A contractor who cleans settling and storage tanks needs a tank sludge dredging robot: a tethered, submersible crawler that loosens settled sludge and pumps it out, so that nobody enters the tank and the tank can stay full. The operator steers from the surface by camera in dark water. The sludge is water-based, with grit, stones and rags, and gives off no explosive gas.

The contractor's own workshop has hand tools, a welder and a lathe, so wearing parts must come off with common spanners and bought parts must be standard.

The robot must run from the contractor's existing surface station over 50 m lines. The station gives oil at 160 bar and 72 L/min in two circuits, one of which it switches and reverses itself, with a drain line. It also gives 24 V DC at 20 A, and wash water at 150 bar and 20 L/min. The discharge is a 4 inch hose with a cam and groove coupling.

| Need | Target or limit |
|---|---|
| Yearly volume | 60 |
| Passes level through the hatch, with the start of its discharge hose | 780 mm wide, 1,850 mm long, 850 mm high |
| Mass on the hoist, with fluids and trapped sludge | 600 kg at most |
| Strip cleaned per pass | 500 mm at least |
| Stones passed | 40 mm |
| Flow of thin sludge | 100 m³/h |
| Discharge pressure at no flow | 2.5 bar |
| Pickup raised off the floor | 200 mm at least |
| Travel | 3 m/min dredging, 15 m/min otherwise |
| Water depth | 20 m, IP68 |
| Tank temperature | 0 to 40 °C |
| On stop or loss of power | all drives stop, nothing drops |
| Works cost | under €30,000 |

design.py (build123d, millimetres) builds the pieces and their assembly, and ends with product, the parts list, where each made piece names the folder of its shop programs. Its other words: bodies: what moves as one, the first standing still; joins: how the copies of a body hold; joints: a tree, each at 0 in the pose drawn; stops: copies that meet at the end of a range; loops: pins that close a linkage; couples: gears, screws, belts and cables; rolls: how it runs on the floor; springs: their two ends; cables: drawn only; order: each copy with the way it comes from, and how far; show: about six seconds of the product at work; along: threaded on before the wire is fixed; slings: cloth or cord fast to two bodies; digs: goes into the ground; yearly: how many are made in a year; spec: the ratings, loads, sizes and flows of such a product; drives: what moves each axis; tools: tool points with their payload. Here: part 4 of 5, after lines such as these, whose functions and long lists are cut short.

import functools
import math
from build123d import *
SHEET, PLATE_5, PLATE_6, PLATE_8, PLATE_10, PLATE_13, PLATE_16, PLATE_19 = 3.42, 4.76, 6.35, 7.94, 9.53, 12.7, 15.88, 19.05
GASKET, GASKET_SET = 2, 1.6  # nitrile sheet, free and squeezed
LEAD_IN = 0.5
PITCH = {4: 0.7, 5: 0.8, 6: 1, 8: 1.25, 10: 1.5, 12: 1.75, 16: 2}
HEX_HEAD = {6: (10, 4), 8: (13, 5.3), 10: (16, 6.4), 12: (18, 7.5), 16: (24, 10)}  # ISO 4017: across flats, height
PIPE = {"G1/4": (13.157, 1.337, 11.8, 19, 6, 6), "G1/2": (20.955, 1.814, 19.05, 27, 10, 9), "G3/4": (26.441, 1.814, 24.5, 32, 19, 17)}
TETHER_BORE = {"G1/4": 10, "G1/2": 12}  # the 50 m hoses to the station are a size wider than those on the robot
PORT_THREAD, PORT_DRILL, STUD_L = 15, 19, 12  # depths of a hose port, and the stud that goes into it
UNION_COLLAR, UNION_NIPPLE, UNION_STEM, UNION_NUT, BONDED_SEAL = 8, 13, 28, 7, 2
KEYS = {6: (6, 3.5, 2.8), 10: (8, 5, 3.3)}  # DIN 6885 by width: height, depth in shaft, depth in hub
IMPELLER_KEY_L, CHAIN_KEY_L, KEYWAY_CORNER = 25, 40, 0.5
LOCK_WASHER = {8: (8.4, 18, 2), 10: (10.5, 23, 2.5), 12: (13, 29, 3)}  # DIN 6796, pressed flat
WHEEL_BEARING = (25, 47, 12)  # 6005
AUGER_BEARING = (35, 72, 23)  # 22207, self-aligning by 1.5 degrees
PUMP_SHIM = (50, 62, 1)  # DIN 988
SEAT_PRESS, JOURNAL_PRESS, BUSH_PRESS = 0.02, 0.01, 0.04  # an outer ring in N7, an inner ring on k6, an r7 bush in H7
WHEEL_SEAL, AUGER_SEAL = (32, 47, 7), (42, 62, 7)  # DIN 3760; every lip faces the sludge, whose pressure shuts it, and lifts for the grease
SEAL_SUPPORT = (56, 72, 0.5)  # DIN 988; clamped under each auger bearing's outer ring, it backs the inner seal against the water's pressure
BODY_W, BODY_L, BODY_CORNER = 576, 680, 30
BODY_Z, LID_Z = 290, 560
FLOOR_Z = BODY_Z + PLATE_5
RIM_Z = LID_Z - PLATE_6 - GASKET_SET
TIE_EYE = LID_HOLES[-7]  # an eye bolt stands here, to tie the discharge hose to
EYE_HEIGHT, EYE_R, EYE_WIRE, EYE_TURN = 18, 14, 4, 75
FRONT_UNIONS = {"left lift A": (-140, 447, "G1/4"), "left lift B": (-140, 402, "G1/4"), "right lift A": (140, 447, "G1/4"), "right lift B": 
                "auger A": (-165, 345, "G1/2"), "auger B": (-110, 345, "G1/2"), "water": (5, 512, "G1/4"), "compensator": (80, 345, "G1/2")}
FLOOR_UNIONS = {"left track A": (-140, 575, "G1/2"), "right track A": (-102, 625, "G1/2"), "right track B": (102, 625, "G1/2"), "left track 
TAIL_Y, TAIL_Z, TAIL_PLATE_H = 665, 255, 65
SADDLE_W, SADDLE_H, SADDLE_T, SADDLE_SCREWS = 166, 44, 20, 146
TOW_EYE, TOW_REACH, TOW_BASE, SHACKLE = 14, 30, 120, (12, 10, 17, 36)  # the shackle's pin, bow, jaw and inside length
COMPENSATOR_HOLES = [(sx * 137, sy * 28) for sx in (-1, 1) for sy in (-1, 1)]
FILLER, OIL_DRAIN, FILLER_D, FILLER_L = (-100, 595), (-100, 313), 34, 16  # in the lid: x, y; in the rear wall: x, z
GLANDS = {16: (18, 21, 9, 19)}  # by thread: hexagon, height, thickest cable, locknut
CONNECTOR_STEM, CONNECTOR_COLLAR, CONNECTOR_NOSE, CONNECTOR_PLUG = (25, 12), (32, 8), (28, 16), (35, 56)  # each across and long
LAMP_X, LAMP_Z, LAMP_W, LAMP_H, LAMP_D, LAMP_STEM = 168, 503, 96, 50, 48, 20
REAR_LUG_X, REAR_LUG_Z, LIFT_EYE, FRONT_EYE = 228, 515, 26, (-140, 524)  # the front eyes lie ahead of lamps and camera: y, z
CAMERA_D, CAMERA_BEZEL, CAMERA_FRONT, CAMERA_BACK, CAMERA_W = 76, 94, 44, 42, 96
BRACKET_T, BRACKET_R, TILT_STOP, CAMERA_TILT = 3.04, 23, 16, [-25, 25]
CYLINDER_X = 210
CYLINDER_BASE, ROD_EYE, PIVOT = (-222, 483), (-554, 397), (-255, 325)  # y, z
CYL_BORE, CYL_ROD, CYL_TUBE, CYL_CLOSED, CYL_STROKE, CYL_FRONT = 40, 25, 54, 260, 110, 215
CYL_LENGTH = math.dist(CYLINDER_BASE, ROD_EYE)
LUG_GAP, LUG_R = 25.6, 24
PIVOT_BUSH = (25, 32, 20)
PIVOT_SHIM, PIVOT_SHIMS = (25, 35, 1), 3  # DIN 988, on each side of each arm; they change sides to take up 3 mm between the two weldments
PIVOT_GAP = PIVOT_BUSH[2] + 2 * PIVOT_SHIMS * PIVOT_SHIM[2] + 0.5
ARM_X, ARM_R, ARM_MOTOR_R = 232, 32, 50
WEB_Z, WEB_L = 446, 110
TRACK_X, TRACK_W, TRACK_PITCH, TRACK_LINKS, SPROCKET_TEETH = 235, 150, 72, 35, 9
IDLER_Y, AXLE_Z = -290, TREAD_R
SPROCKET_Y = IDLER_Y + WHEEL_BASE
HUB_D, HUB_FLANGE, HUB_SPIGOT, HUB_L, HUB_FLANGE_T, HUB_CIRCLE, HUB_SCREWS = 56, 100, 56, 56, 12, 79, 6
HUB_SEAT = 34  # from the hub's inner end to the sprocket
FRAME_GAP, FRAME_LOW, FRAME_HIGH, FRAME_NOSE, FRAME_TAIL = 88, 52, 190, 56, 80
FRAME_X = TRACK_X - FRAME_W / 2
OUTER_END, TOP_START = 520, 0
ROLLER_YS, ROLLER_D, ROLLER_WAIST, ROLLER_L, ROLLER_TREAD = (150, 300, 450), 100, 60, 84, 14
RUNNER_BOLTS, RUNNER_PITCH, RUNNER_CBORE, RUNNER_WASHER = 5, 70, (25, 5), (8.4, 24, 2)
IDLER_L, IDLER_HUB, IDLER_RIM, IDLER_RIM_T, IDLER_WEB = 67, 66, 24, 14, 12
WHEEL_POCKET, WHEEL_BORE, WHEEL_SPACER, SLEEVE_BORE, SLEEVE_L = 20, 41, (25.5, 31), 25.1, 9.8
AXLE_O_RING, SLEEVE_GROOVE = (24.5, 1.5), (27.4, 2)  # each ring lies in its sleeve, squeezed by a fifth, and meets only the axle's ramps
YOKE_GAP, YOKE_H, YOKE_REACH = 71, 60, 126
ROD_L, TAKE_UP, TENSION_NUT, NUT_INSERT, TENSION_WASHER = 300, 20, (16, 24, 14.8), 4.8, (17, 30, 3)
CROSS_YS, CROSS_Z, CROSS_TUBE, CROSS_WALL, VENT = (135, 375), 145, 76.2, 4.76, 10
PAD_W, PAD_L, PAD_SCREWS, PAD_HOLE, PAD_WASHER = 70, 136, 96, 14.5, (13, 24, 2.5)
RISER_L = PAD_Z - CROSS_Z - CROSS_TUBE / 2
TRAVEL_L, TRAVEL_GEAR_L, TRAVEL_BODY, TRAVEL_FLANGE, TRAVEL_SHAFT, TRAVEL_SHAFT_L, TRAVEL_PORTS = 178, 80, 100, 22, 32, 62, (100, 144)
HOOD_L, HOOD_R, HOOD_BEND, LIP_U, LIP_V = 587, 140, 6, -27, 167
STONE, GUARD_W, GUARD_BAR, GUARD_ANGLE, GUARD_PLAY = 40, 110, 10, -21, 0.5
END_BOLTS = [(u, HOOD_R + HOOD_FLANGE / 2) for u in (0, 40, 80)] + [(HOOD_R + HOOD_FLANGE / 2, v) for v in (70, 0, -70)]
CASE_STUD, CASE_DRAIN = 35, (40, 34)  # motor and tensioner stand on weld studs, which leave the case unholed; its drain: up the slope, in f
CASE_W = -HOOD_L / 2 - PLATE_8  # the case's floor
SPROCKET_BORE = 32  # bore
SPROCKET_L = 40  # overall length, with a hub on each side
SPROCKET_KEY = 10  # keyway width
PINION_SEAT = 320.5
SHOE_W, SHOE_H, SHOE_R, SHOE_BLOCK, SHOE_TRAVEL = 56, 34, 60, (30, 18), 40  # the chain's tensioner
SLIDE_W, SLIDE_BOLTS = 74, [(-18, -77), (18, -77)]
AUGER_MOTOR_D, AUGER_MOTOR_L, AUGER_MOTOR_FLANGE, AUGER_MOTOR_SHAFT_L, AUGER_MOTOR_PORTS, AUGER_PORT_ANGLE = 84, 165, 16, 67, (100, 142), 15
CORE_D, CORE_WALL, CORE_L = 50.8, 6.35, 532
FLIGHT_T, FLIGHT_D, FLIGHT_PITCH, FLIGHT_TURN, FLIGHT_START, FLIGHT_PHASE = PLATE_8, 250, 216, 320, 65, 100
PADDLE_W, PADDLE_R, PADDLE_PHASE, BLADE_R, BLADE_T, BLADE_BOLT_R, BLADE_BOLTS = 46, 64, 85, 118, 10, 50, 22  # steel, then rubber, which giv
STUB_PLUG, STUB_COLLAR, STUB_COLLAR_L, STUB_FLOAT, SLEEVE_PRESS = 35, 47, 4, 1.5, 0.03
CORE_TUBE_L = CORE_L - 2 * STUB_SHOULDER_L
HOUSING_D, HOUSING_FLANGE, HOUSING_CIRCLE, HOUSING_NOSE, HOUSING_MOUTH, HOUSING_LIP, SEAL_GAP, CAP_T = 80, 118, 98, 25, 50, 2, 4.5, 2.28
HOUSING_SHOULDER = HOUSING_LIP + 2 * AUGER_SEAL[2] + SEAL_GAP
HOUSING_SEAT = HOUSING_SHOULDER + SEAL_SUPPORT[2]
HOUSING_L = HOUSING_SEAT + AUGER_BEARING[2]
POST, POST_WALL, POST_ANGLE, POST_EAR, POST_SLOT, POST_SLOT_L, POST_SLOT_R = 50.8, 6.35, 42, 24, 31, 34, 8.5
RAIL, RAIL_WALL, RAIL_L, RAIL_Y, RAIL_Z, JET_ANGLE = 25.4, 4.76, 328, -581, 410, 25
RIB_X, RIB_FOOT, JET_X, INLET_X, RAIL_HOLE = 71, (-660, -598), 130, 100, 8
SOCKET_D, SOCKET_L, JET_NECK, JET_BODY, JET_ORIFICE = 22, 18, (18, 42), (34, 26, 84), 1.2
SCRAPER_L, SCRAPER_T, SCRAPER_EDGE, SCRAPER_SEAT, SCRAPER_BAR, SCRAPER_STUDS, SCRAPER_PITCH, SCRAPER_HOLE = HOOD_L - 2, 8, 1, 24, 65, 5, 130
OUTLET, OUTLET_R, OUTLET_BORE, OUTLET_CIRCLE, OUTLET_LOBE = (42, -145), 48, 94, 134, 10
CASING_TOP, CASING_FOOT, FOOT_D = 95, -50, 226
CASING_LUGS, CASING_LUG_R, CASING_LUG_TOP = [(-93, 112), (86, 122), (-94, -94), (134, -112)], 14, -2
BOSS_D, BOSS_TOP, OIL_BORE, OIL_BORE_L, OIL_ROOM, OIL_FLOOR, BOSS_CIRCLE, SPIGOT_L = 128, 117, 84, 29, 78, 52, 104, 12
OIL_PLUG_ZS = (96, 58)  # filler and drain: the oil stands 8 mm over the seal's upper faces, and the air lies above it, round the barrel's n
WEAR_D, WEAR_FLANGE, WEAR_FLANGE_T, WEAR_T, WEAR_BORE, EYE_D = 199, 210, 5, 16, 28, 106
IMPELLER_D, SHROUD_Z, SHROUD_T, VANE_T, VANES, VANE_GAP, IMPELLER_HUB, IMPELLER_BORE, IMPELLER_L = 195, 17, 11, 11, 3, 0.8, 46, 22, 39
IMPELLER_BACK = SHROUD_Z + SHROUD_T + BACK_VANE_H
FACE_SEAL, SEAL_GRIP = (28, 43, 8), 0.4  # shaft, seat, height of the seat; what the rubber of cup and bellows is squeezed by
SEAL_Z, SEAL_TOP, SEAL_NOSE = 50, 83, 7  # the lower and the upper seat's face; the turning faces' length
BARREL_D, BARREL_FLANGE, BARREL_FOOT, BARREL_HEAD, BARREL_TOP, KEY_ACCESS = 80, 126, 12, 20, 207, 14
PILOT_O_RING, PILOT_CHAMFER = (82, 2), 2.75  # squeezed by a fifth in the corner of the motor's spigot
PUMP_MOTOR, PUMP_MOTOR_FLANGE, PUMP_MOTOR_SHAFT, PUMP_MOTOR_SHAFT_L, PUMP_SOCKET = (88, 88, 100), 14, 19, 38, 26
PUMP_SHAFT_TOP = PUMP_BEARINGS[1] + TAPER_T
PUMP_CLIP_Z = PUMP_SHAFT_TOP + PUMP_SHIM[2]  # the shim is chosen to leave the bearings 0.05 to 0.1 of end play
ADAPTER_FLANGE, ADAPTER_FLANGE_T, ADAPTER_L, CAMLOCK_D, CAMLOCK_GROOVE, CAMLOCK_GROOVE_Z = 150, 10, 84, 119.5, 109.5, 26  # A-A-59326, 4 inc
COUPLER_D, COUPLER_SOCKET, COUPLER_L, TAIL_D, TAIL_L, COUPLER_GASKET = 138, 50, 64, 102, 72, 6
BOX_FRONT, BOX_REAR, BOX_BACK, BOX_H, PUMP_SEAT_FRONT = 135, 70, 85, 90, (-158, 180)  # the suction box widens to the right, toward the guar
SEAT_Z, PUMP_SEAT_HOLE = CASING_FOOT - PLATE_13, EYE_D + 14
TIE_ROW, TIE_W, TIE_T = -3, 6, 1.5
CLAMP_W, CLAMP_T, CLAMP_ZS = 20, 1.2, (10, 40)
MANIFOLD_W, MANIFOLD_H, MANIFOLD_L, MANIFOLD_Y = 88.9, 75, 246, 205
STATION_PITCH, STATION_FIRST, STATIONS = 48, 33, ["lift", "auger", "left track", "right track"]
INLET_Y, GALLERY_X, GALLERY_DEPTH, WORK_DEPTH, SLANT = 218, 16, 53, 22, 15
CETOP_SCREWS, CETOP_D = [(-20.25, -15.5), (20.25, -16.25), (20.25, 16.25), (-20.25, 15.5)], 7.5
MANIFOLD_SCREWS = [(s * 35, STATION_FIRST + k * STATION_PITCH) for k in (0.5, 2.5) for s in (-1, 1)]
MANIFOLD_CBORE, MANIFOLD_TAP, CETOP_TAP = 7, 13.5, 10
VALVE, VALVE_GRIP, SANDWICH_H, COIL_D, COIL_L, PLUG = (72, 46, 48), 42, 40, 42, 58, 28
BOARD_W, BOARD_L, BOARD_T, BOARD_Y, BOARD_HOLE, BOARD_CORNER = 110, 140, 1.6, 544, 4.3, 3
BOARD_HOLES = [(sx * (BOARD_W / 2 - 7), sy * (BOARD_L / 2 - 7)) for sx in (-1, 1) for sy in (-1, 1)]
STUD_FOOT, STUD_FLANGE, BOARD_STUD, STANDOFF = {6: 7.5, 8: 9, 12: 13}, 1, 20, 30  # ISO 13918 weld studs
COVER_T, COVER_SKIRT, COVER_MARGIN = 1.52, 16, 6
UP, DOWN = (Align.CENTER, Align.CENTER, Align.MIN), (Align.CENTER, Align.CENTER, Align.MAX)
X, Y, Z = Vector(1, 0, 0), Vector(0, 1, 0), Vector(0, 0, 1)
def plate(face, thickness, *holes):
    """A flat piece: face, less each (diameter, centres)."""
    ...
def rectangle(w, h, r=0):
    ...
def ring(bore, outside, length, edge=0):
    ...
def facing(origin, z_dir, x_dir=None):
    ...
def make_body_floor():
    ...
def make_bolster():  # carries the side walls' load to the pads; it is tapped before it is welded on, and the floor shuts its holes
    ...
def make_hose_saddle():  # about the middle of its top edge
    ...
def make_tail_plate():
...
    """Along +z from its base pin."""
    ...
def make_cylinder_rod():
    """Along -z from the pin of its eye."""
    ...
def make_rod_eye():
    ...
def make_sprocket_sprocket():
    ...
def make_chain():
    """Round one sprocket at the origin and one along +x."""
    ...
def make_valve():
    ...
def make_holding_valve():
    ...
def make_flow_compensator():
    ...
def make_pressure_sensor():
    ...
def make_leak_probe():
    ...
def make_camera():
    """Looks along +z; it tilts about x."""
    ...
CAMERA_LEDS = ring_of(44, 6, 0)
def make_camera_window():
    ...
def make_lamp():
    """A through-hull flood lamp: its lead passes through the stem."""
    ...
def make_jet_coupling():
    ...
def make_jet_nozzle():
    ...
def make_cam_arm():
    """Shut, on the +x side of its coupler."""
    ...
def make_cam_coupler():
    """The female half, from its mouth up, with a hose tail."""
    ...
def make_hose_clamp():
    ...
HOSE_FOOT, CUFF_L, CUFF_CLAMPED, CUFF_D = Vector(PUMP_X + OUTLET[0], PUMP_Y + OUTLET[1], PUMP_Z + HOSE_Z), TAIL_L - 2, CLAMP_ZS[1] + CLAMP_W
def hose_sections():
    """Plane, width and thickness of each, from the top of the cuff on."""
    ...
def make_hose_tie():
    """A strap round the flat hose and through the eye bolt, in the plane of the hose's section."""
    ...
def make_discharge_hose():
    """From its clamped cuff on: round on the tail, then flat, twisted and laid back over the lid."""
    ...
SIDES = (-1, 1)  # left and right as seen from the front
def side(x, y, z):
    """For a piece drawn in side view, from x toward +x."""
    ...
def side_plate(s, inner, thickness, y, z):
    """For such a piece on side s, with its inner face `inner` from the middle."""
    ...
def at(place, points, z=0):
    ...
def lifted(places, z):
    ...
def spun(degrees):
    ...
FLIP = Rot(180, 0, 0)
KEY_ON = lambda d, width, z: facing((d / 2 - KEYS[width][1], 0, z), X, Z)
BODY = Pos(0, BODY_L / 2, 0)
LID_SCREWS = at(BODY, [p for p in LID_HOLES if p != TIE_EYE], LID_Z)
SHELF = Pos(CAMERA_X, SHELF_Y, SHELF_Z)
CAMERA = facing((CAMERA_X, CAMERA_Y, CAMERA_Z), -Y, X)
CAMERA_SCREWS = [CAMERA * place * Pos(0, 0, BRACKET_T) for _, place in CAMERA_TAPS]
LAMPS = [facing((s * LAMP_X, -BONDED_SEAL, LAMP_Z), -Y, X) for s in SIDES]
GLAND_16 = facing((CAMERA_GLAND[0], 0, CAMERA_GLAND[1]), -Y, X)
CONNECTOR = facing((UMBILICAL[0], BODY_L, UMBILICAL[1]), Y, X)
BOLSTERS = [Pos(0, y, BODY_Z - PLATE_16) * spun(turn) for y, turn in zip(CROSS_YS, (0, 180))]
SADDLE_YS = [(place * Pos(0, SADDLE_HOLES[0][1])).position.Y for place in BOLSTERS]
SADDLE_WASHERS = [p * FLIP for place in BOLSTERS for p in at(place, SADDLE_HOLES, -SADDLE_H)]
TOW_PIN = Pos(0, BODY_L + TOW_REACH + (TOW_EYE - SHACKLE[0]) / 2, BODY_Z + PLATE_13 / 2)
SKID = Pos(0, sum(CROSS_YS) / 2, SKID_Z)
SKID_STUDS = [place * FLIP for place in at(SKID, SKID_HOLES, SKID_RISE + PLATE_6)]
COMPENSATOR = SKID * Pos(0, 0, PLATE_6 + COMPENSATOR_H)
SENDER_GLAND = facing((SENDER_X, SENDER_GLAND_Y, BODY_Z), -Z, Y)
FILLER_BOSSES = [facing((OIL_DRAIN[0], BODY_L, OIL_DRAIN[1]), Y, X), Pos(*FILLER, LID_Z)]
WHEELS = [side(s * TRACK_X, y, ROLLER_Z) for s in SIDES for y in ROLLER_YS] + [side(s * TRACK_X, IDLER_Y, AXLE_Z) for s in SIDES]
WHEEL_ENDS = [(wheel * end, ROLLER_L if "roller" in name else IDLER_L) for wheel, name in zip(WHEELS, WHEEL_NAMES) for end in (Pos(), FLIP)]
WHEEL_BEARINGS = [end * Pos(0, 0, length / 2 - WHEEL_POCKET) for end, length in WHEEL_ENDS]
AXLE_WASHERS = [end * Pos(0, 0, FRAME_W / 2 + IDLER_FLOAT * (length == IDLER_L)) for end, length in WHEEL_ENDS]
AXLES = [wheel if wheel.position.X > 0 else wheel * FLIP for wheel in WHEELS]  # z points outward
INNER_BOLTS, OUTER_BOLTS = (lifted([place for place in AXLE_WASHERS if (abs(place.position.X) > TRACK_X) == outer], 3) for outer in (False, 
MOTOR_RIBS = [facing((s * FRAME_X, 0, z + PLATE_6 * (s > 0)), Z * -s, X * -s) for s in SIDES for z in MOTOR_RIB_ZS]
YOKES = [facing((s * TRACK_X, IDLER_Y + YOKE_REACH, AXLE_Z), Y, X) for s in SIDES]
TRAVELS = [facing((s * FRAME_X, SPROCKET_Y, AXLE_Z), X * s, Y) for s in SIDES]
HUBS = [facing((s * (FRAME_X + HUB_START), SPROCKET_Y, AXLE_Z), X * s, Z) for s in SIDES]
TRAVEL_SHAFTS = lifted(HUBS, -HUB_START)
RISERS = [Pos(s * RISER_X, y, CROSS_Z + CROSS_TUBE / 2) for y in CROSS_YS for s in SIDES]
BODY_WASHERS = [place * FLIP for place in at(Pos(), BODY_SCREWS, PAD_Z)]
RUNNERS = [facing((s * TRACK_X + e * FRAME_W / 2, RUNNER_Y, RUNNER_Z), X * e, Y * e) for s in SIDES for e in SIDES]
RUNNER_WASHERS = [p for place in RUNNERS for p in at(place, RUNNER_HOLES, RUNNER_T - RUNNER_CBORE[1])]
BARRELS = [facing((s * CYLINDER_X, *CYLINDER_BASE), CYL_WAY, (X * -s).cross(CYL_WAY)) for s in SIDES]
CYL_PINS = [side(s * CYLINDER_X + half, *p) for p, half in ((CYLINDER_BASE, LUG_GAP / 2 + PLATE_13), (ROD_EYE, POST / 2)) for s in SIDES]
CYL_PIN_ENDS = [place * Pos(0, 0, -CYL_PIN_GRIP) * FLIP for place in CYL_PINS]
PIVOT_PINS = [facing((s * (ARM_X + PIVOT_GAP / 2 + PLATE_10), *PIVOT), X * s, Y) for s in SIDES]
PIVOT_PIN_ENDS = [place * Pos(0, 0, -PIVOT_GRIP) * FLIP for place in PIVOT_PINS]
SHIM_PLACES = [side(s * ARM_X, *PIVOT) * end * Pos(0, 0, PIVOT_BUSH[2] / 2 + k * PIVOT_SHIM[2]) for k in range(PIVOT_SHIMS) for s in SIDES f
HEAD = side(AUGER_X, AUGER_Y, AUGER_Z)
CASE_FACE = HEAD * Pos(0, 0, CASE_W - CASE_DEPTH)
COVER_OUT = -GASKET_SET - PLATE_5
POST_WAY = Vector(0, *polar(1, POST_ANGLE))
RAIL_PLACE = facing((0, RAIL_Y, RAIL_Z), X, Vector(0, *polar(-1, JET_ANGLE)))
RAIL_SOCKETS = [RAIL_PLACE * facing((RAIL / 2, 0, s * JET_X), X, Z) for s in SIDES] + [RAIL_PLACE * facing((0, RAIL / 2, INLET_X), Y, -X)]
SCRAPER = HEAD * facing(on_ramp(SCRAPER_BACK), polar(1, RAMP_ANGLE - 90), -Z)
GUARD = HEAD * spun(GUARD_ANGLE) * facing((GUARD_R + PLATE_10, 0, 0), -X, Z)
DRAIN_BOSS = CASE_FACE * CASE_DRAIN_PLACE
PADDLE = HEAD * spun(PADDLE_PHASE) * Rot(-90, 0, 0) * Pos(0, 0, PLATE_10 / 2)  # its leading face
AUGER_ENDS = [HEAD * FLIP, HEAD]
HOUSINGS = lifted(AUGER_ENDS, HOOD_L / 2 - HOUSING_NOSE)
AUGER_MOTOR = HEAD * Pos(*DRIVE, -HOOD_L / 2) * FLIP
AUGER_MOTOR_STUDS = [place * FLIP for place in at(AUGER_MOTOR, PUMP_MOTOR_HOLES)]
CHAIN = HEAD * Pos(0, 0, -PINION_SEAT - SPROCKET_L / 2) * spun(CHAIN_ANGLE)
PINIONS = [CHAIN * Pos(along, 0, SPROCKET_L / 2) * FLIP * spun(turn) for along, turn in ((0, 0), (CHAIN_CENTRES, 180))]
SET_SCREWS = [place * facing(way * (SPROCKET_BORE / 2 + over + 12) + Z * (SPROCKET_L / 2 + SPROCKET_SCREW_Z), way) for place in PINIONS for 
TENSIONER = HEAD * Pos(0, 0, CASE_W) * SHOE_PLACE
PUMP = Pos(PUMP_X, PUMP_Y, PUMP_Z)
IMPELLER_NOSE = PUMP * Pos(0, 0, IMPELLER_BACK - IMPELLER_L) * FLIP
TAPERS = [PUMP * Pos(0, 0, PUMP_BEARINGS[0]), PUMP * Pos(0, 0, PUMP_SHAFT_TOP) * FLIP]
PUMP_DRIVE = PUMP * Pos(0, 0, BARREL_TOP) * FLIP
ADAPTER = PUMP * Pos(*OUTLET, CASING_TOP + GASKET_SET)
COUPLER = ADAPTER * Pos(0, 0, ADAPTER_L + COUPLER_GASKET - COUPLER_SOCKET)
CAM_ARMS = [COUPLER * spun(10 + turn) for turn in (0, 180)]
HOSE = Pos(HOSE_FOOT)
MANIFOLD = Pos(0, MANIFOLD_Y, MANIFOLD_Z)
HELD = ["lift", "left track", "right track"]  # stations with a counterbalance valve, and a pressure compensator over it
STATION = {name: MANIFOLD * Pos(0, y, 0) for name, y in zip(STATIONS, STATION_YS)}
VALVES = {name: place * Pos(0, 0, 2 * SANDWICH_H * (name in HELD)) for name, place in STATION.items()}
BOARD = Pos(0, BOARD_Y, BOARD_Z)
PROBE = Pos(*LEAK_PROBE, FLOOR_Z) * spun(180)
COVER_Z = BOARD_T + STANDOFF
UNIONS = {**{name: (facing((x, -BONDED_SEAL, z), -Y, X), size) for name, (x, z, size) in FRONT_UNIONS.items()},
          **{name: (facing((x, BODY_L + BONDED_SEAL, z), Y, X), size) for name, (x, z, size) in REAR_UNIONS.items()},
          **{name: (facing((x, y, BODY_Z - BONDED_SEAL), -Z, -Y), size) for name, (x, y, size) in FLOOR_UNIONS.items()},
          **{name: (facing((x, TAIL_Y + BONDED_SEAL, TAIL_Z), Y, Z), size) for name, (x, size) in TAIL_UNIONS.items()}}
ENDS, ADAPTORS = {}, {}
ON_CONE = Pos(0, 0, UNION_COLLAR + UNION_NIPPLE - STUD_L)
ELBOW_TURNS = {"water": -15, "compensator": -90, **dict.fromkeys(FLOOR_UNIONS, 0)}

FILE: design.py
for name, (place, size) in UNIONS.items():
    kind = "swivel elbow" if name in ELBOW_TURNS else "tether end" if name not in FRONT_UNIONS and size in TETHER_BORE else "swivel end"
    ENDS[f"{name} out"] = (place * ON_CONE * spun(ELBOW_TURNS.get(name, 0)), size, kind)
    ENDS[f"{name} in"] = (place * Pos(0, 0, STUD_L - UNION_STEM) * FLIP, size, "swivel elbow" if name in FLOOR_UNIONS else "swivel end")
del ENDS["compensator in"]  # it opens into the body's oil
ENDS["compensator port"] = (COMPENSATOR * COMPENSATOR_PORT_PLACE, "G1/2", "stud end")
for s, hand, work, main in ((-1, "left", "A", "return"), (1, "right", "B", "supply")):
    work_port = facing((s * MANIFOLD_W / 2, 0, -WORK_DEPTH), X * s, Y * s)
    ADAPTORS[f"lift {work} valve"] = (STATION["lift"] * work_port, "G1/2", "twin end")
    for name in STATIONS[1:]:
        ENDS[f"{name} {work} valve"] = (STATION[name] * work_port, "G1/2", "stud end")
    ENDS[f"{main} valve"] = (MANIFOLD * facing((s * MANIFOLD_W / 2, INLET_Y, -GALLERY_DEPTH), X * s, Y), "G1/2", "stud end")
    for port, chamber in zip(CYL_PORT_PLACES, "AB"):
        ADAPTORS[f"{hand} cylinder {chamber}"] = (BARRELS[s > 0] * port * spun(s * 22), "G1/4", "swivel elbow")
    for port, line in zip(TRAVEL_PORT_PLACES, "AB"):
        ENDS[f"{hand} track {line} motor"] = (TRAVELS[s > 0] * port, "G1/2", "stud end")
    ENDS[f"auger {work} head"] = (AUGER_MOTOR * AUGER_PORT_PLACES[s > 0], "G1/2", "stud end")
ADAPTORS.update({f"{name} head": (PUMP_DRIVE * port, size, "swivel elbow") for name, (port, size) in PUMP_PORT_PLACES.items()})
ADAPTORS["water head"] = (RAIL_SOCKETS[2] * Pos(0, 0, SOCKET_L) * spun(50), "G1/4", "swivel elbow")
ENDS.update({name: (place * ON_CONE, size, kind) for name, (place, size, kind) in ADAPTORS.items()})
SENSOR = MANIFOLD * Pos(GALLERY_X, INLET_Y, 0)
GALLERY_PLUGS = [MANIFOLD * facing((s * GALLERY_X, y, -GALLERY_DEPTH), way, X) for y, way in ((0, -Y), (MANIFOLD_L, Y)) for s in SIDES]
PIPE_NAME = {"G1/4": "Small", "G1/2": "Work", "G3/4": "Main"}


def ends(size, kind):
    return [place for place, *rest in ENDS.values() if rest == [size, kind]]


def unions(size, z=0):
    return [place * Pos(0, 0, z) for place, own in UNIONS.values() if own == size]


def adaptors(size):
    return [place for place, own, _ in ADAPTORS.values() if own == size]


def copies(piece, places):
    return [place * piece for place in places]


if __name__ == "__main__":
    nut_z = -BONDED_SEAL - PLATE_5 - UNION_NUT
    assembly = Compound(children=[
        BODY * Pos(0, 0, BODY_Z) * make_body_floor(),  # Body floor-1
        *copies(make_bolster(), BOLSTERS),  # Bolster
        facing((0, TAIL_Y, BODY_Z), -Y, X) * make_tail_plate(),  # Tail plate-1
        *copies(make_hose_saddle(), [facing((0, y + SADDLE_T / 2, BODY_Z - PLATE_16), -Y, X) for y in SADDLE_YS]),  # Hose saddle
        *copies(ring(6.4, 12, 1.6), SADDLE_WASHERS),  # Saddle washer
        *copies(cap_screw(6, 55), lifted(SADDLE_WASHERS, 1.6)),  # Saddle screw
        Pos(0, BODY_L, BODY_Z) * make_tow_lug(),  # Tow lug-1
        TOW_PIN * make_shackle(),  # Shackle-1
        TOW_PIN * Pos(0, 0, SHACKLE_HALF) * hex_bolt(SHACKLE[0], 2 * SHACKLE_HALF),  # Shackle pin-1
        BODY * Pos(0, 0, FLOOR_Z) * make_front_wall(),  # Front wall-1
        BODY * Pos(0, 0, FLOOR_Z) * spun(180) * make_rear_wall(),  # Rear wall-1
        BODY * Pos(0, 0, RIM_Z - PLATE_16) * make_lid_flange(),  # Lid flange-1
        BODY * Pos(0, 0, RIM_Z - (GASKET - GASKET_SET) / 2) * make_lid_gasket(),  # Lid gasket-1
        BODY * Pos(0, 0, LID_Z - PLATE_6) * make_lid(),  # Lid-1
        *copies(cap_screw(8, 16), LID_SCREWS),  # Lid screw
        BODY * Pos(*TIE_EYE, LID_Z) * spun(EYE_TURN) * make_tie_eye(),  # Tie eye-1
        *copies(make_outer_lug(), [side_plate(s, CYLINDER_X + LUG_GAP / 2, PLATE_13, *CYLINDER_BASE) for s in SIDES]),  # Outer lug
        *copies(make_inner_lug(), [side_plate(s, CYLINDER_X - LUG_GAP / 2 - PLATE_13, PLATE_13, *CYLINDER_BASE) for s in SIDES]),  # Inner lug
        *copies(make_lug_web(), [Pos(s * CYLINDER_X, -WEB_L / 2, WEB_Z) for s in SIDES]),  # Lug web
        *copies(make_cheek(), [side_plate(s, ARM_X + PIVOT_GAP / 2, PLATE_10, *PIVOT) for s in SIDES]),  # Cheek
        *copies(make_pivot_lug(), [side_plate(s, ARM_X - PIVOT_GAP / 2 - PLATE_10, PLATE_10, *PIVOT) for s in SIDES]),  # Pivot lug
        *copies(make_rear_lug(), [side(s * REAR_LUG_X - PLATE_13 / 2, BODY_L, REAR_LUG_Z) for s in SIDES]),  # Rear lug
        *copies(make_filler_boss(), FILLER_BOSSES),  # Filler boss
        FILLER_BOSSES[1] * Pos(0, 0, FILLER_L) * make_relief_valve(),  # Relief valve-1
        FILLER_BOSSES[0] * Pos(0, 0, FILLER_L) * make_fill_coupling(),  # Fill coupling-1
        COMPENSATOR * make_compensator(),  # Compensator-1
        *copies(sunk_screw(6, 20), [place * FLIP for place in at(SKID, COMPENSATOR_HOLES)]),  # Compensator screw
        SENDER_GLAND * cable_gland(16),  # Sender gland-1
        SENDER_GLAND * Pos(0, 0, -PLATE_5 - 3) * nut(16, GLANDS[16][3], 3),  # Sender gland nut-1
        SHELF * Pos(0, 0, -PLATE_10) * make_camera_shelf(),  # Camera shelf-1
        SHELF * make_camera_bracket(),  # Camera bracket-1
        *copies(cap_screw(6, 12), at(SHELF, SHELF_HOLES, BRACKET_T)),  # Bracket screw
        CAMERA * make_camera(),  # Camera-1
        CAMERA * Pos(0, 0, CAMERA_FRONT - 5) * make_camera_window(),  # Camera window-1
        *copies(Cylinder(4.5, 3, align=UP), at(CAMERA, CAMERA_LEDS, CAMERA_FRONT - 5)),  # Camera LED
        *copies(lock_washer(8), CAMERA_SCREWS[:2]),  # Tilt washer
        *copies(cap_screw(8, 16), lifted(CAMERA_SCREWS[:2], LOCK_WASHER[8][2])),  # Tilt screw
        *copies(cap_screw(5, 10), CAMERA_SCREWS[2:]),  # Tilt stop screw
        *copies(make_lamp(), LAMPS),  # Lamp
        *copies(plate(rectangle(LAMP_W - 10, LAMP_H - 10, 5), 3), lifted(LAMPS, LAMP_D - 4)),  # Lamp glass
        *copies(bonded_seal("G1/2"), lifted(LAMPS, -BONDED_SEAL)),  # Lamp seal
        *copies(nut(LAMP_STEM, 24, 4), lifted(LAMPS, -BONDED_SEAL - PLATE_5 - 4)),  # Lamp nut
        GLAND_16 * cable_gland(16),  # Camera gland-1
        GLAND_16 * Pos(0, 0, -PLATE_5 - 3) * nut(16, GLANDS[16][3], 3),  # Camera gland nut-1
        CONNECTOR * make_umbilical_socket(),  # Umbilical socket-1
        CONNECTOR * Pos(0, 0, -PLATE_5 - 3.5) * nut(CONNECTOR_STEM[0], 30, 3.5),  # Umbilical socket nut-1
        CONNECTOR * Pos(0, 0, CONNECTOR_COLLAR[1]) * make_umbilical_plug(),  # Umbilical plug-1

        *copies(make_inner_frame_plate(), [side_plate(s, FRAME_X, PLATE_8, IDLER_Y, AXLE_Z) for s in SIDES]),  # Inner frame plate
        *copies(make_outer_frame_plate(), [side_plate(s, TRACK_X + FRAME_GAP / 2, PLATE_8, IDLER_Y, AXLE_Z) for s in SIDES]),  # Outer frame plate
        *copies(make_frame_top(), [Pos(s * TRACK_X, (TOP_START + OUTER_END - 20) / 2, FRAME_HIGH - PLATE_6 - 6) for s in SIDES]),  # Frame top
        *copies(make_motor_rib(), MOTOR_RIBS),  # Motor rib
        *copies(make_spring_seat(), lifted(YOKES, SEAT_FRONT)),  # Spring seat
        *copies(make_cross_tube(), [side(0, y, CROSS_Z) for y in CROSS_YS]),  # Cross tube
        *copies(make_riser(), RISERS),  # Riser
        *copies(make_body_pad(), lifted(RISERS, RISER_L)),  # Body pad
        *copies(ring(*PAD_WASHER), BODY_WASHERS),  # Body washer
        *copies(cap_screw(12, 30), lifted(BODY_WASHERS, PAD_WASHER[2])),  # Body bolt
        *copies(weld_stud(8, 25), SKID_STUDS),  # Skid stud
        SKID * make_skid_plate(),  # Skid plate-1
        *copies(ring(8.4, 16, 1.6), lifted(SKID_STUDS, PLATE_6)),  # Skid washer
        *copies(nut(8, 13, 6.8, 2.4), lifted(SKID_STUDS, PLATE_6 + 1.6)),  # Skid nut
        *copies(make_track_slide(), RUNNERS),  # Track slide
        *copies(ring(*RUNNER_WASHER), RUNNER_WASHERS),  # Slide washer
        *copies(hex_bolt(8, 25), lifted(RUNNER_WASHERS, RUNNER_WASHER[2])),  # Slide bolt
        *copies(make_roller(), WHEELS[:-2]),  # Roller
        *copies(make_idler(), WHEELS[-2:]),  # Idler
        *copies(make_roller_axle(), AXLES[:-2]),  # Roller axle
        *copies(make_idler_axle(), AXLES[-2:]),  # Idler axle
        *copies(o_ring(*AXLE_O_RING), [end * Pos(0, 0, sleeve_middle(length)) for end, length in WHEEL_ENDS]),  # Axle O-ring
        *copies(make_roller_spacer(), lifted(WHEELS[:-2], -spacer_length(ROLLER_L) / 2)),  # Roller spacer
        *copies(make_idler_spacer(), lifted(WHEELS[-2:], -spacer_length(IDLER_L) / 2)),  # Idler spacer
        *copies(inner_ring(WHEEL_BEARING), WHEEL_BEARINGS),  # Wheel bearing inner
        *copies(outer_ring(WHEEL_BEARING), WHEEL_BEARINGS),  # Wheel bearing outer
        *copies(make_seal_sleeve(), lifted(WHEEL_BEARINGS, WHEEL_BEARING[2])),  # Seal sleeve
        *copies(lip_seal(WHEEL_SEAL), lifted(WHEEL_BEARINGS, WHEEL_POCKET - WHEEL_SEAL[2] - 0.5)),  # Wheel seal
        *copies(ring(13, 37, 3), AXLE_WASHERS),  # Axle washer
        *copies(hex_bolt(12, 20), INNER_BOLTS),  # Axle bolt
        *copies(make_grease_bolt(), OUTER_BOLTS),  # Grease bolt
        *copies(make_grease_nipple(), lifted(OUTER_BOLTS, HEX_HEAD[12][1]) + [place * HOUSING_NIPPLE for place in HOUSINGS]),  # Grease nipple
        *copies(make_yoke_leg(), [wheel * Pos(0, 0, w) for wheel in WHEELS[-2:] for w in (-YOKE_GAP / 2 - PLATE_8, YOKE_GAP / 2)]),  # Yoke leg
        *copies(make_yoke_back(), YOKES),  # Yoke back
        *copies(hex_bolt(16, ROD_L), [yoke * FLIP for yoke in YOKES]),  # Tension bolt
        *copies(make_spring_guide(), lifted(YOKES, PLATE_16)),  # Spring guide
        *copies(make_recoil_spring(), lifted(YOKES, PLATE_16)),  # Recoil spring
        *copies(make_spring_collar(), lifted(YOKES, CAGE_L - PLATE_13)),  # Spring collar
        *copies(nut(*TENSION_NUT, NUT_INSERT), lifted(YOKES, CAGE_L)),  # Preload nut
        *copies(ring(*TENSION_WASHER), [yoke * Pos(0, 0, z) for yoke in YOKES for z in (SEAT_FRONT - TENSION_WASHER[2], SEAT_FRONT + PLATE_13)]),  # Tension washer
        *copies(nut(*TENSION_NUT), [yoke * Pos(0, 0, z) for yoke in YOKES for z in (SEAT_FRONT - TENSION_WASHER[2] - TENSION_NUT[2], SEAT_FRONT + PLATE_13 + TENSION_WASHER[2])]),  # Tension nut
        *copies(make_travel_motor(), TRAVELS),  # Travel motor
        *copies(make_travel_shaft(), TRAVEL_SHAFTS),  # Travel motor shaft
        *copies(hex_bolt(12, 25), [p for motor in TRAVELS for p in at(motor, MOTOR_HOLES, PLATE_8)]),  # Travel motor bolt
        *copies(parallel_key(10, 50), [hub * KEY_ON(TRAVEL_SHAFT, 10, 27) for hub in HUBS]),  # Sprocket key
        *copies(make_sprocket_hub(), HUBS),  # Sprocket hub
        *copies(make_track_sprocket(), lifted(HUBS, HUB_SEAT)),  # Track sprocket
        *copies(cap_screw(10, 30), [p for hub in HUBS for p in at(hub, HUB_HOLES, HUB_SEAT + PLATE_19)]),  # Sprocket screw
        *copies(make_hub_washer(), lifted(HUBS, HUB_L)),  # Hub washer
        *copies(lock_washer(10), lifted(HUBS, HUB_L + PLATE_6)),  # Hub lock washer
        *copies(hex_bolt(10, 25), lifted(HUBS, HUB_L + PLATE_6 + LOCK_WASHER[10][2])),  # Hub bolt
        *copies(make_track(), [side(s * TRACK_X, SPROCKET_Y, AXLE_Z) for s in SIDES]),  # Track

        *copies(make_cylinder_barrel(), BARRELS),  # Cylinder barrel
        *copies(make_cylinder_rod(), lifted(BARRELS, CYL_LENGTH)),  # Cylinder rod
        *copies(make_rod_eye(), lifted(BARRELS, CYL_LENGTH)),  # Rod eye
        *copies(make_cylinder_pin(), CYL_PINS),  # Cylinder pin
        *copies(lock_washer(12), CYL_PIN_ENDS),  # Pin washer
        *copies(nut(12, 18, 10.8), lifted(CYL_PIN_ENDS, LOCK_WASHER[12][2])),  # Pin nut
        *copies(make_eye_spacer(), [place * Pos(0, 0, w) for place in CYL_PINS[2:] for w in (-POST_WALL - PLATE_6 - 0.1, POST_WALL - POST + 0.1)]),  # Eye spacer
        *copies(make_pivot_pin(), PIVOT_PINS),  # Pivot pin
        *copies(ring(13, 37, 3), PIVOT_PIN_ENDS),  # Pivot washer
        *copies(nut(12, 18, 10.8, 3.6), lifted(PIVOT_PIN_ENDS, 3)),  # Pivot nut
        *copies(make_arm(), [side(s * ARM_X - PLATE_19 / 2, *PIVOT) for s in SIDES]),  # Arm
        *copies(ring(PIVOT_BUSH[0], PIVOT_BUSH[1] + BUSH_PRESS, PIVOT_BUSH[2], LEAD_IN), [side(s * ARM_X - PIVOT_BUSH[2] / 2, *PIVOT) for s in SIDES]),  # Pivot bush
        *copies(ring(*PIVOT_SHIM), SHIM_PLACES),  # Pivot shim

        HEAD * make_hood(),  # Hood-1
        *copies(make_guard_seat(), [HEAD * spun(GUARD_ANGLE) * Pos(0, 0, w - PLATE_19 / 2) for w, _ in GUARD_HOLES]),  # Guard seat
        GUARD * make_stone_guard(),  # Stone guard-1
        *copies(sunk_screw(8, 25), at(GUARD, GUARD_HOLES, PLATE_10)),  # Guard screw
        HEAD * Pos(0, 0, HOOD_L / 2 - PLATE_10) * make_hood_flange(),  # Hood flange-1
        HEAD * Pos(0, 0, HOOD_L / 2) * make_end_plate(),  # End plate-1
        *copies(hex_bolt(8, 16), at(HEAD, END_BOLTS, HOOD_L / 2 + PLATE_8)),  # End plate bolt
        HEAD * Pos(0, 0, CASE_W) * make_case_plate(),  # Case plate-1
        CASE_FACE * make_upper_case_band(),  # Upper case band-1
        CASE_FACE * make_lower_case_band(),  # Lower case band-1
        DRAIN_BOSS * make_filler_boss(),  # Drain boss-1
        CASE_FACE * make_case_rim(),  # Case rim-1
        CASE_FACE * Pos(0, 0, -(GASKET + GASKET_SET) / 2) * make_case_gasket(),  # Case gasket-1
        CASE_FACE * Pos(0, 0, COVER_OUT) * make_case_cover(),  # Case cover-1
        *copies(hex_bolt(6, 16), [p * FLIP for p in at(CASE_FACE, CASE_HOLES, COVER_OUT)]),  # Case bolt
        *copies(make_post(), [facing((s * CYLINDER_X, *ROD_EYE), POST_WAY, X.cross(POST_WAY)) for s in SIDES]),  # Post
        RAIL_PLACE * make_jet_rail(),  # Jet rail-1

        *copies(make_rail_cap(), [RAIL_PLACE * end * Pos(0, 0, RAIL_L / 2) for end in (FLIP, Pos())]),  # Rail cap
        *copies(make_rail_socket(), RAIL_SOCKETS),  # Rail socket
        *copies(make_rail_rib(), [side(s * RIB_X - PLATE_6 / 2, RAIL_Y, RAIL_Z) for s in SIDES]),  # Rail rib
        *copies(make_jet_coupling(), lifted(RAIL_SOCKETS[:2], SOCKET_L)),  # Jet coupling
        *copies(make_jet_nozzle(), lifted(RAIL_SOCKETS[:2], SOCKET_L + JET_NECK[1])),  # Jet nozzle
        PUMP * Pos(0, 0, SEAT_Z - BOX_H) * make_right_suction_wall(),  # Right suction wall-1
        PUMP * Pos(0, 0, SEAT_Z - BOX_H) * make_left_suction_wall(),  # Left suction wall-1
        PUMP * Pos(0, 0, SEAT_Z - BOX_H - PLATE_5) * make_suction_floor(),  # Suction floor-1
        PUMP * Pos(0, 0, SEAT_Z) * make_pump_seat(),  # Pump seat-1
        SCRAPER * Pos(0, 0, -PLATE_5) * make_scraper_seat(),  # Scraper seat-1
        *copies(weld_stud(8, 25), at(SCRAPER, SCRAPER_HOLES)),  # Scraper stud
        SCRAPER * make_scraper_lip(),  # Scraper lip-1
        SCRAPER * Pos(0, 0, SCRAPER_T) * make_scraper_bar(),  # Scraper bar-1
        *copies(nut(8, 13, 6.8, 2.4), at(SCRAPER, SCRAPER_HOLES, SCRAPER_T + SHEET)),  # Scraper nut

        HEAD * Pos(0, 0, -CORE_TUBE_L / 2) * make_auger_core(),  # Auger core-1
        HEAD * spun(FLIGHT_PHASE) * Pos(0, 0, FLIGHT_START) * make_right_flight(),  # Right flight-1
        HEAD * spun(FLIGHT_PHASE) * FLIP * Pos(0, 0, FLIGHT_START) * make_left_flight(),  # Left flight-1
        PADDLE * Pos(0, 0, -PLATE_10) * make_paddle(),  # Paddle-1
        PADDLE * make_paddle_blade(),  # Paddle blade-1
        PADDLE * Pos(0, 0, BLADE_T) * make_paddle_clamp(),  # Paddle clamp-1
        *copies(hex_bolt(8, 25), at(PADDLE, BLADE_HOLES, BLADE_T + SHEET)),  # Paddle bolt
        HEAD * Pos(0, 0, CORE_L / 2) * make_idle_stub(),  # Idle stub-1
        PINIONS[0] * Pos(0, 0, -PINION_START) * make_drive_stub(),  # Drive stub-1
        *copies(make_auger_sleeve(), [end * Pos(0, 0, CORE_L / 2 + STUB_COLLAR_L - less) for end, less in zip(AUGER_ENDS, (0, STUB_FLOAT))]),  # Auger sleeve
        *copies(make_bearing_housing(), HOUSINGS),  # Bearing housing
        *copies(lip_seal(AUGER_SEAL), [place * Pos(0, 0, HOUSING_LIP + AUGER_SEAL[2] + k * (AUGER_SEAL[2] + SEAL_GAP)) * FLIP for place in HOUSINGS for k in (0, 1)]),  # Auger seal
        *copies(ring(*SEAL_SUPPORT), lifted(HOUSINGS, HOUSING_SHOULDER)),  # Support ring
        *copies(inner_ring(AUGER_BEARING), lifted(HOUSINGS, HOUSING_SEAT)),  # Auger bearing inner
        *copies(outer_ring(AUGER_BEARING), lifted(HOUSINGS, HOUSING_SEAT)),  # Auger bearing outer
        HOUSINGS[0] * Pos(0, 0, HOUSING_L) * make_shaft_circlip(),  # Auger circlip-1
        HOUSINGS[0] * Pos(0, 0, HOUSING_L) * make_bearing_retainer(),  # Bearing retainer-1
        HOUSINGS[1] * Pos(0, 0, HOUSING_L - (GASKET - GASKET_SET) / 2) * make_cap_gasket(),  # Cap gasket-1
        HOUSINGS[1] * Pos(0, 0, HOUSING_L + GASKET_SET) * make_bearing_cap(),  # Bearing cap-1
        *copies(hex_bolt(8, 25), [p for place, cover in zip(HOUSINGS, (SHEET, GASKET_SET + CAP_T)) for p in at(place, HOUSING_HOLES, HOUSING_L + cover)]),  # Housing bolt
        AUGER_MOTOR * make_auger_motor(),  # Auger motor-1
        PINIONS[1] * Pos(0, 0, HOOD_L / 2 - PINION_SEAT) * make_auger_motor_shaft(),  # Auger motor shaft-1
        *copies(weld_stud(12, CASE_STUD), AUGER_MOTOR_STUDS + at(TENSIONER, SLIDE_BOLTS)),  # Case stud
        *copies(nut(12, 18, 10.8, 3.6), lifted(AUGER_MOTOR_STUDS, AUGER_MOTOR_FLANGE)),  # Auger motor nut
        *copies(make_sprocket_sprocket(), lifted(PINIONS, SPROCKET_L / 2)),  # Chain sprocket
        *copies(Box(CHAIN_KEY_L, SPROCKET_KEY, KEYS[SPROCKET_KEY][0], align=UP), [place * KEY_ON(SPROCKET_BORE, SPROCKET_KEY, SPROCKET_L / 2) for place in PINIONS]),  # Chain key
        *copies(set_screw(6, 12, 3), SET_SCREWS),  # Sprocket set screw
        CHAIN * make_chain(),  # Chain-1
        TENSIONER * make_tensioner_slide(),  # Tensioner slide-1
        TENSIONER * Pos(0, SHOE_H / 2, PLATE_13) * make_tensioner_block(),  # Tensioner block-1
        TENSIONER * Pos(0, 0, PLATE_13 + PLATE_19) * make_tensioner_shoe(),  # Tensioner shoe-1
        *copies(lock_washer(12), at(TENSIONER, SLIDE_BOLTS, PLATE_13)),  # Tensioner washer
        *copies(nut(12, 18, 10.8), at(TENSIONER, SLIDE_BOLTS, PLATE_13 + LOCK_WASHER[12][2])),  # Tensioner nut

        PUMP * make_pump_casing(),  # Pump casing-1
        *copies(cap_screw(10, 60), at(PUMP, CASING_LUGS, CASING_LUG_TOP)),  # Casing screw
        PUMP * Pos(0, 0, CASING_FOOT) * make_wear_plate(),  # Wear plate-1
        PUMP * Pos(0, 0, CASING_FOOT + WEAR_FLANGE_T + 4) * o_ring(WEAR_D - 5, 3),  # Wear plate O-ring-1
        PUMP * make_impeller(),  # Impeller-1
        PUMP * make_pump_shaft(),  # Pump shaft-1
        PUMP * KEY_ON(IMPELLER_BORE, 6, IMPELLER_BACK - IMPELLER_L / 2) * parallel_key(6, IMPELLER_KEY_L),  # Impeller key-1
        IMPELLER_NOSE * make_impeller_washer(),  # Impeller washer-1
        IMPELLER_NOSE * Pos(0, 0, PLATE_5) * lock_washer(8),  # Impeller lock washer-1
        IMPELLER_NOSE * Pos(0, 0, PLATE_5 + LOCK_WASHER[8][2]) * hex_bolt(8, 20),  # Impeller bolt-1
        *copies(make_seal_seat(), [PUMP * Pos(0, 0, z) for z in (SEAL_Z - FACE_SEAL[2], SEAL_TOP)]),  # Seal seat
        PUMP * Pos(0, 0, SEAL_Z) * make_seal_head(),  # Seal head-1
        PUMP * Pos(0, 0, SEAL_Z) * make_seal_retainer(),  # Seal retainer-1
        *copies(set_screw(10, 8, 5), [PUMP * facing((0, BOSS_D / 2, z), Y) for z in OIL_PLUG_ZS]),  # Oil plug
        PUMP * make_bearing_barrel(),  # Bearing barrel-1
        PUMP * Pos(0, 0, BOSS_TOP - SPIGOT_L + 6) * o_ring(OIL_BORE - 5, 3),  # Barrel O-ring-1
        *copies(make_taper_inner_ring(), TAPERS),  # Pump bearing inner
        *copies(make_taper_outer_ring(), TAPERS),  # Pump bearing outer
        PUMP * Pos(0, 0, PUMP_SHAFT_TOP) * ring(*PUMP_SHIM),  # Bearing shim-1
        PUMP * Pos(0, 0, PUMP_CLIP_Z) * make_circlip(),  # Bearing circlip-1
        *copies(cap_screw(8, 25), at(PUMP, BOSS_HOLES, BOSS_TOP + BARREL_FOOT)),  # Barrel screw
        PUMP_DRIVE * Pos(0, 0, 0.4 * PILOT_O_RING[1]) * o_ring(*PILOT_O_RING),  # Pump motor O-ring-1
        PUMP_DRIVE * make_pump_motor(),  # Pump motor-1
        PUMP_DRIVE * make_pump_motor_shaft(),  # Pump motor shaft-1
        PUMP_DRIVE * KEY_ON(PUMP_MOTOR_SHAFT, 6, PUMP_KEY_Z) * parallel_key(6, 20),  # Pump motor key-1
        *copies(cap_screw(10, 30), at(PUMP, PUMP_MOTOR_HOLES, BARREL_TOP + PUMP_MOTOR_FLANGE)),  # Pump motor screw
        ADAPTER * Pos(0, 0, -(GASKET + GASKET_SET) / 2) * make_outlet_gasket(),  # Outlet gasket-1
        ADAPTER * make_outlet_adapter(),  # Outlet adapter-1
        *copies(cap_screw(6, 22), at(ADAPTER, ADAPTER_HOLES, ADAPTER_FLANGE_T)),  # Adapter screw
        CAM_ARMS[0] * make_cam_coupler(),  # Cam coupler-1
        *copies(make_cam_arm(), CAM_ARMS),  # Cam arm
        COUPLER * Pos(0, 0, COUPLER_SOCKET - COUPLER_GASKET - 1) * ring(OUTLET_BORE + 4, CAMLOCK_D, COUPLER_GASKET + 1),  # Coupler gasket-1
        HOSE * ring(TAIL_D, CUFF_D, CUFF_CLAMPED),  # Hose cuff-1
        HOSE * make_discharge_hose(),  # Discharge hose-1
        HOSE * Location(hose_sections()[TIE_ROW][0]) * make_hose_tie(),  # Hose tie-1
        *copies(make_hose_clamp(), [HOSE * Pos(0, 0, z) * spun(turn) for z, turn in zip(CLAMP_ZS, (-40, 200))]),  # Hose clamp

        *copies(make_manifold_foot(), [Pos(0, MANIFOLD_Y + y, FLOOR_Z) for _, y in MANIFOLD_SCREWS[::2]]),  # Manifold foot
        MANIFOLD * make_manifold(),  # Manifold-1
        *copies(cap_screw(6, 80), at(MANIFOLD, MANIFOLD_SCREWS, -MANIFOLD_CBORE)),  # Manifold screw
        *copies(make_screw_plug(), GALLERY_PLUGS + lifted([DRAIN_BOSS], FILLER_L)),  # Screw plug
        *copies(make_holding_valve(), [STATION[name] for name in HELD]),  # Holding valve
        *copies(make_flow_compensator(), [STATION[name] * Pos(0, 0, SANDWICH_H) for name in HELD]),  # Flow compensator
        *copies(make_valve(), [VALVES[name] for name in HELD]),  # Fine valve
        VALVES["auger"] * make_valve(),  # Valve-1
        *copies(cap_screw(5, 50), [p for name in STATIONS if name not in HELD for p in at(VALVES[name], CETOP_SCREWS, VALVE_GRIP)]),  # Valve screw
        *copies(cap_screw(5, 130), [p for name in HELD for p in at(VALVES[name], CETOP_SCREWS, VALVE_GRIP)]),  # Stack screw
        SENSOR * make_pressure_sensor(),  # Pressure sensor-1
        *copies(make_board_stud(), at(BOARD, BOARD_HOLES, -BOARD_STUD)),  # Board stud
        BOARD * make_driver_board(),  # Driver board-1
        *copies(make_cover_standoff(), at(BOARD, BOARD_HOLES, BOARD_T)),  # Cover standoff
        BOARD * Pos(0, 0, COVER_Z) * make_board_cover(),  # Board cover-1
        *copies(cap_screw(4, 8), at(BOARD, BOARD_HOLES, COVER_Z + COVER_T)),  # Cover screw
        PROBE * weld_stud(6, 15),  # Probe stud-1
        PROBE * make_leak_probe(),  # Leak probe-1
        PROBE * Pos(0, 0, 6) * nut(6, 10, 5.2),  # Probe nut-1

        *copies(bulkhead_union("G1/4"), unions("G1/4")),  # Small union
        *copies(bulkhead_union("G1/2"), unions("G1/2")),  # Work union
        *copies(bulkhead_union("G3/4"), unions("G3/4")),  # Main union
        *copies(bonded_seal("G1/4"), unions("G1/4", -BONDED_SEAL)),  # Small union seal
        *copies(bonded_seal("G1/2"), unions("G1/2", -BONDED_SEAL)),  # Work union seal
        *copies(bonded_seal("G3/4"), unions("G3/4", -BONDED_SEAL)),  # Main union seal
        *copies(nut(PIPE["G1/4"][0], PIPE["G1/4"][3], UNION_NUT), unions("G1/4", nut_z)),  # Small union nut
        *copies(nut(PIPE["G1/2"][0], PIPE["G1/2"][3], UNION_NUT), unions("G1/2", nut_z)),  # Work union nut
        *copies(nut(PIPE["G3/4"][0], PIPE["G3/4"][3], UNION_NUT), unions("G3/4", nut_z)),  # Main union nut
        *copies(hose_end("G1/4", False), ends("G1/4", "swivel end")),  # Small swivel end
        *copies(hose_end("G1/2", False), ends("G1/2", "swivel end")),  # Work swivel end
        *copies(hose_end("G3/4", False), ends("G3/4", "swivel end")),  # Main swivel end
        *copies(hose_end("G1/4", False, True), ends("G1/4", "swivel elbow")),  # Small swivel elbow
        *copies(hose_end("G1/2", False, True), ends("G1/2", "swivel elbow")),  # Work swivel elbow
        *copies(hose_end("G3/4", False, True), ends("G3/4", "swivel elbow")),  # Main swivel elbow
        *copies(hose_end("G1/2", True), ends("G1/2", "stud end")),  # Work stud end
        *copies(hose_end("G1/4", False, hose_bore=TETHER_BORE["G1/4"]), ends("G1/4", "tether end")),  # Small tether end
        *copies(hose_end("G1/2", False, hose_bore=TETHER_BORE["G1/2"]), ends("G1/2", "tether end")),  # Work tether end
        *copies(make_twin_hose_end(), ends("G1/2", "twin end")),  # Work twin end
        *copies(port_adaptor("G1/4"), adaptors("G1/4")),  # Small adaptor
        *copies(port_adaptor("G1/2"), adaptors("G1/2")),  # Work adaptor
        *copies(port_adaptor("G3/4"), adaptors("G3/4")),  # Main adaptor
    ])


# ================================================================ pieces
YELLOW, RED, GREEN, BLACK = "#f4bc24 paint", "#e65c3e paint", "#9adfb8 paint", "#2a2a2e paint"
S235, S355, C45, STAINLESS = "mild steel S235", "structural steel S355", "steel C45", "stainless steel 304"


def made(material, finish, *names):
    return {name: {"folder": name.lower().replace(" ", "_"), "material": material, "finish": finish} for name in names}


def standard(size, *names, finish="stainless steel"):
    return {name: {"bought": size, "finish": finish} for name in names}


def unit(name, material, finish, grams, *threads):
    return {"bought": name, "material": material, "finish": finish, "grams": grams, **({"threads": list(threads)} if threads else {})}


def thread(male, size, start, end, place=Location()):
    """Along z of place; size is a metric diameter, (diameter, pitch) or a pipe thread's name."""
    d, pitch = PIPE[size][:2] if size in PIPE else size if isinstance(size, tuple) else (size, PITCH[size])
    return {"male": male, "d": d, "pitch": pitch, "from": tuple((place * Pos(0, 0, start)).position), "to": tuple((place * Pos(0, 0, end)).position)}


def fittings(size):
    name, scale = PIPE_NAME[size], (PIPE[size][3] / 27) ** 2
    stud, swivel, cone = thread(True, size, 0, -STUD_L), thread(False, size, 0, STUD_L), thread(True, size, UNION_COLLAR, UNION_COLLAR + UNION_NIPPLE)
    kinds = {"swivel end": ("swivel nut", 110, swivel), "swivel elbow": ("90 degree swivel nut", 150, swivel), "stud end": ("male stud with captive seal", 130, stud),
             "tether end": (f"swivel nut with a DN{TETHER_BORE.get(size)} tail", 130, swivel), "twin end": ("swivel nut with two DN6 tails", 220, swivel)}
    return {f"{name} union": unit(f"hydraulic bulkhead union {size}, 250 bar", "steel", "zinc steel", round(130 * scale), thread(True, size, 0, -UNION_STEM), cone),
            f"{name} adaptor": unit(f"hydraulic male adaptor {size} with captive seal, 250 bar", "steel", "zinc steel", round(80 * scale), stud, cone),
            f"{name} union seal": unit(f"bonded seal {size}, nitrile", "zinc steel", "zinc steel", round(4 * scale)),
            f"{name} union nut": unit(f"bulkhead locknut {size}", "steel", "zinc steel", round(16 * scale), thread(False, size, 0, UNION_NUT)),
            **{f"{name} {kind}": unit(f"crimped hydraulic hose end {size}, {what}, 250 bar", "steel", "zinc steel", round(grams * scale), screw) for kind, (what, grams, screw) in kinds.items() if ends(size, kind)}}


TRAVEL_MOTOR = "orbital hydraulic motor 50 cm3 with planetary gearbox 5:1, 400 N m at 120 bar, taper roller bearings, shaft 32"
AUGER_DRIVE = "orbital hydraulic motor 160 cm3, 260 N m at 120 bar, SAE A, shaft 32"
PUMP_GEAR_MOTOR = "reversible hydraulic gear motor 25 cm3, 47 N m at 140 bar, 2500 rpm, case drain, shaft seal for 20 bar, SAE A, shaft 19"
CYLINDER = f"hydraulic cylinder 40/25 x {CYL_STROKE}, to order {CYL_CLOSED} closed, eyes with spherical bearings for 20 mm pins, 180 bar"
CAMERA_UNIT = "underwater camera with LED ring, 24 V 6 W, IP68"
LAMP_UNIT = "through-hull LED flood lamp 24 V 10 W, IP68"
DOUBLE_SEAL = "double mechanical seal 28 mm, nitrile bellows, silicon carbide faces"
COUPLER_UNIT = "cam and groove coupler type C, 4 inch, with two clamp levers and hose tail"
SHACKLE_UNIT = "dee shackle 1 t with screw pin"
LAY_FLAT, HOSE_GREEN = "lay-flat discharge hose 4 inch, fabric in PVC, first 1.6 m", "#30b888 plastic"
ROLLER_22207, TAPER_30206 = "spherical roller bearing 22207, 35 x 72 x 23", "taper roller bearing 30206, 30 x 62 x 17.25"

PIECES = {
    **made(S235, YELLOW, "Body floor", "Front wall", "Rear wall", "Lid flange", "Lid", "Lug web", "Camera shelf", "Manifold foot", "Filler boss", "Tail plate"),
    **made(S355, YELLOW, "Bolster", "Outer lug", "Inner lug", "Cheek", "Pivot lug", "Rear lug", "Tow lug"),
    **made(S355, BLACK, "Inner frame plate", "Outer frame plate", "Frame top", "Spring seat", "Cross tube", "Riser", "Body pad", "Yoke leg", "Yoke back", "Auger core", "Idle stub", "Drive stub", "Right flight", "Left flight"),
    **made(S355, BLACK, "Motor rib", "Skid plate", "Spring collar", "Tensioner slide", "Tensioner block", "Tensioner shoe"), **made(S235, BLACK, "Spring guide", "Hub washer", "Bearing cap"),
    **made(S235, RED, "Hood", "Hood flange", "End plate", "Case plate", "Upper case band", "Lower case band", "Case rim", "Case cover", "Post", "Rail cap", "Rail socket",
           "Rail rib", "Right suction wall", "Left suction wall", "Suction floor", "Pump seat", "Scraper seat", "Scraper bar", "Bearing retainer", "Guard seat"),
    "Drain boss": made(S235, RED, "Filler boss")["Filler boss"], **made("wear steel 450 HB", RED, "Stone guard"), **made("TPU", "#e65c3e plastic", "Scraper lip"), **made("HDPE", "black plastic", "Track slide"),
    **made(S355, RED, "Arm", "Jet rail"), **made(C45, BLACK, "Bearing housing", "Roller", "Sprocket hub"), **made(C45, YELLOW, "Bearing barrel"),
    **made(C45, "zinc steel", "Roller axle", "Idler axle", "Roller spacer", "Idler spacer"), **made(C45, "steel", "Seal retainer"),
    **made("wear steel 450 HB", BLACK, "Track sprocket"), **made("wear steel 450 HB", "steel", "Wear plate"), **made("spring steel", BLACK, "Recoil spring"),
    **made("cast iron", YELLOW, "Pump casing"), **made("ductile iron", BLACK, "Idler"), **made("alloy steel 42CrMo4", BLACK, "Impeller"), **made("alloy steel 42CrMo4", "steel", "Pump shaft"),
    **made(STAINLESS, "stainless steel", "Camera bracket", "Eye spacer", "Paddle", "Paddle clamp", "Impeller washer", "Outlet adapter"),
    **made("stainless steel 420", "stainless steel", "Cylinder pin", "Pivot pin", "Seal sleeve", "Auger sleeve"),
    **made("rubber NBR", "black rubber", "Lid gasket", "Case gasket", "Cap gasket", "Outlet gasket"), **made("rubber NBR", "#8c9098 rubber", "Paddle blade"), **made("PP", "black plastic", "Hose saddle"),
    **made("aluminium 6061-T6", "aluminium", "Manifold"), **made("aluminium 5052-H32", "aluminium", "Board cover"), **made("FR4", "green", "Driver board"),

    **standard("ISO4762 M8x16", "Lid screw", finish="blackened steel"), **standard("ISO4762 M6x12", "Bracket screw"), **standard("ISO4762 M8x16", "Tilt screw"), **standard("ISO4762 M5x10", "Tilt stop screw"),
    **standard("ISO4762 M12x30", "Body bolt"), **standard("ISO7089 M12", "Body washer"), **standard("ISO4017 M12x20", "Axle bolt"), **standard("ISO4017 M12x25", "Travel motor bolt"), **standard("ISO4762 M10x30", "Sprocket screw", "Pump motor screw"),
    **standard("ISO4017 M10x25", "Hub bolt"), **standard("ISO4017 M8x16", "End plate bolt"), **standard("ISO4017 M6x16", "Case bolt"), **standard("ISO4017 M8x20", "Impeller bolt"),
    **standard("ISO4017 M8x25", "Housing bolt", "Paddle bolt", "Slide bolt"), **standard("ISO4762 M6x55", "Saddle screw"), **standard("ISO7089 M6", "Saddle washer"), **standard("ISO7040 M16", "Preload nut"),
    **standard("ISO10642 M8x25", "Guard screw"), **standard("ISO10642 M6x20", "Compensator screw"), **standard("ISO7089 M8", "Skid washer"),
    **standard("ISO4762 M10x60", "Casing screw"), **standard("ISO4762 M8x25", "Barrel screw"), **standard("ISO4762 M6x22", "Adapter screw"),
    **standard("ISO4762 M6x80", "Manifold screw"), **standard("ISO4762 M5x50", "Valve screw", finish="blackened steel"), **standard("ISO4762 M4x8", "Cover screw"),
    **standard("ISO4026 M6x12", "Sprocket set screw"), **standard(f"ISO4017 M16x{ROD_L}", "Tension bolt"), **standard("ISO7089 M16", "Tension washer"), **standard("ISO4032 M16", "Tension nut"),
    **standard("ISO4032 M12", "Pin nut", "Tensioner nut"), **standard("ISO7040 M12", "Pivot nut", "Auger motor nut"), **standard("ISO7040 M8", "Scraper nut", "Skid nut"), **standard("ISO4032 M6", "Probe nut"),
    **standard("BEARING 6005", "Wheel bearing inner", "Wheel bearing outer", finish="steel"),
    **standard(f"ORING {WEAR_D - 5}x3", "Wear plate O-ring", finish="black rubber"), **standard(f"ORING {OIL_BORE - 5}x3", "Barrel O-ring", finish="black rubber"),
    **standard("ORING %gx%g" % AXLE_O_RING, "Axle O-ring", finish="black rubber"), **standard("ORING %gx%g" % PILOT_O_RING, "Pump motor O-ring", finish="black rubber"),
    **dict.fromkeys(["Axle washer", "Pivot washer"], unit("large washer ISO7093 M12, 37 x 3", "stainless steel", "stainless steel", 22)),
    **{name: unit(f"conical spring washer DIN6796 M{m}, pressed flat", "stainless spring steel 301", "stainless steel", grams)
       for name, m, grams in (("Tilt washer", 8, 3), ("Impeller lock washer", 8, 3), ("Hub lock washer", 10, 6), ("Pin washer", 12, 12), ("Tensioner washer", 12, 12))},
    "Slide washer": unit("large washer ISO7093 M8, 24 x 2", "stainless steel", "stainless steel", 6),
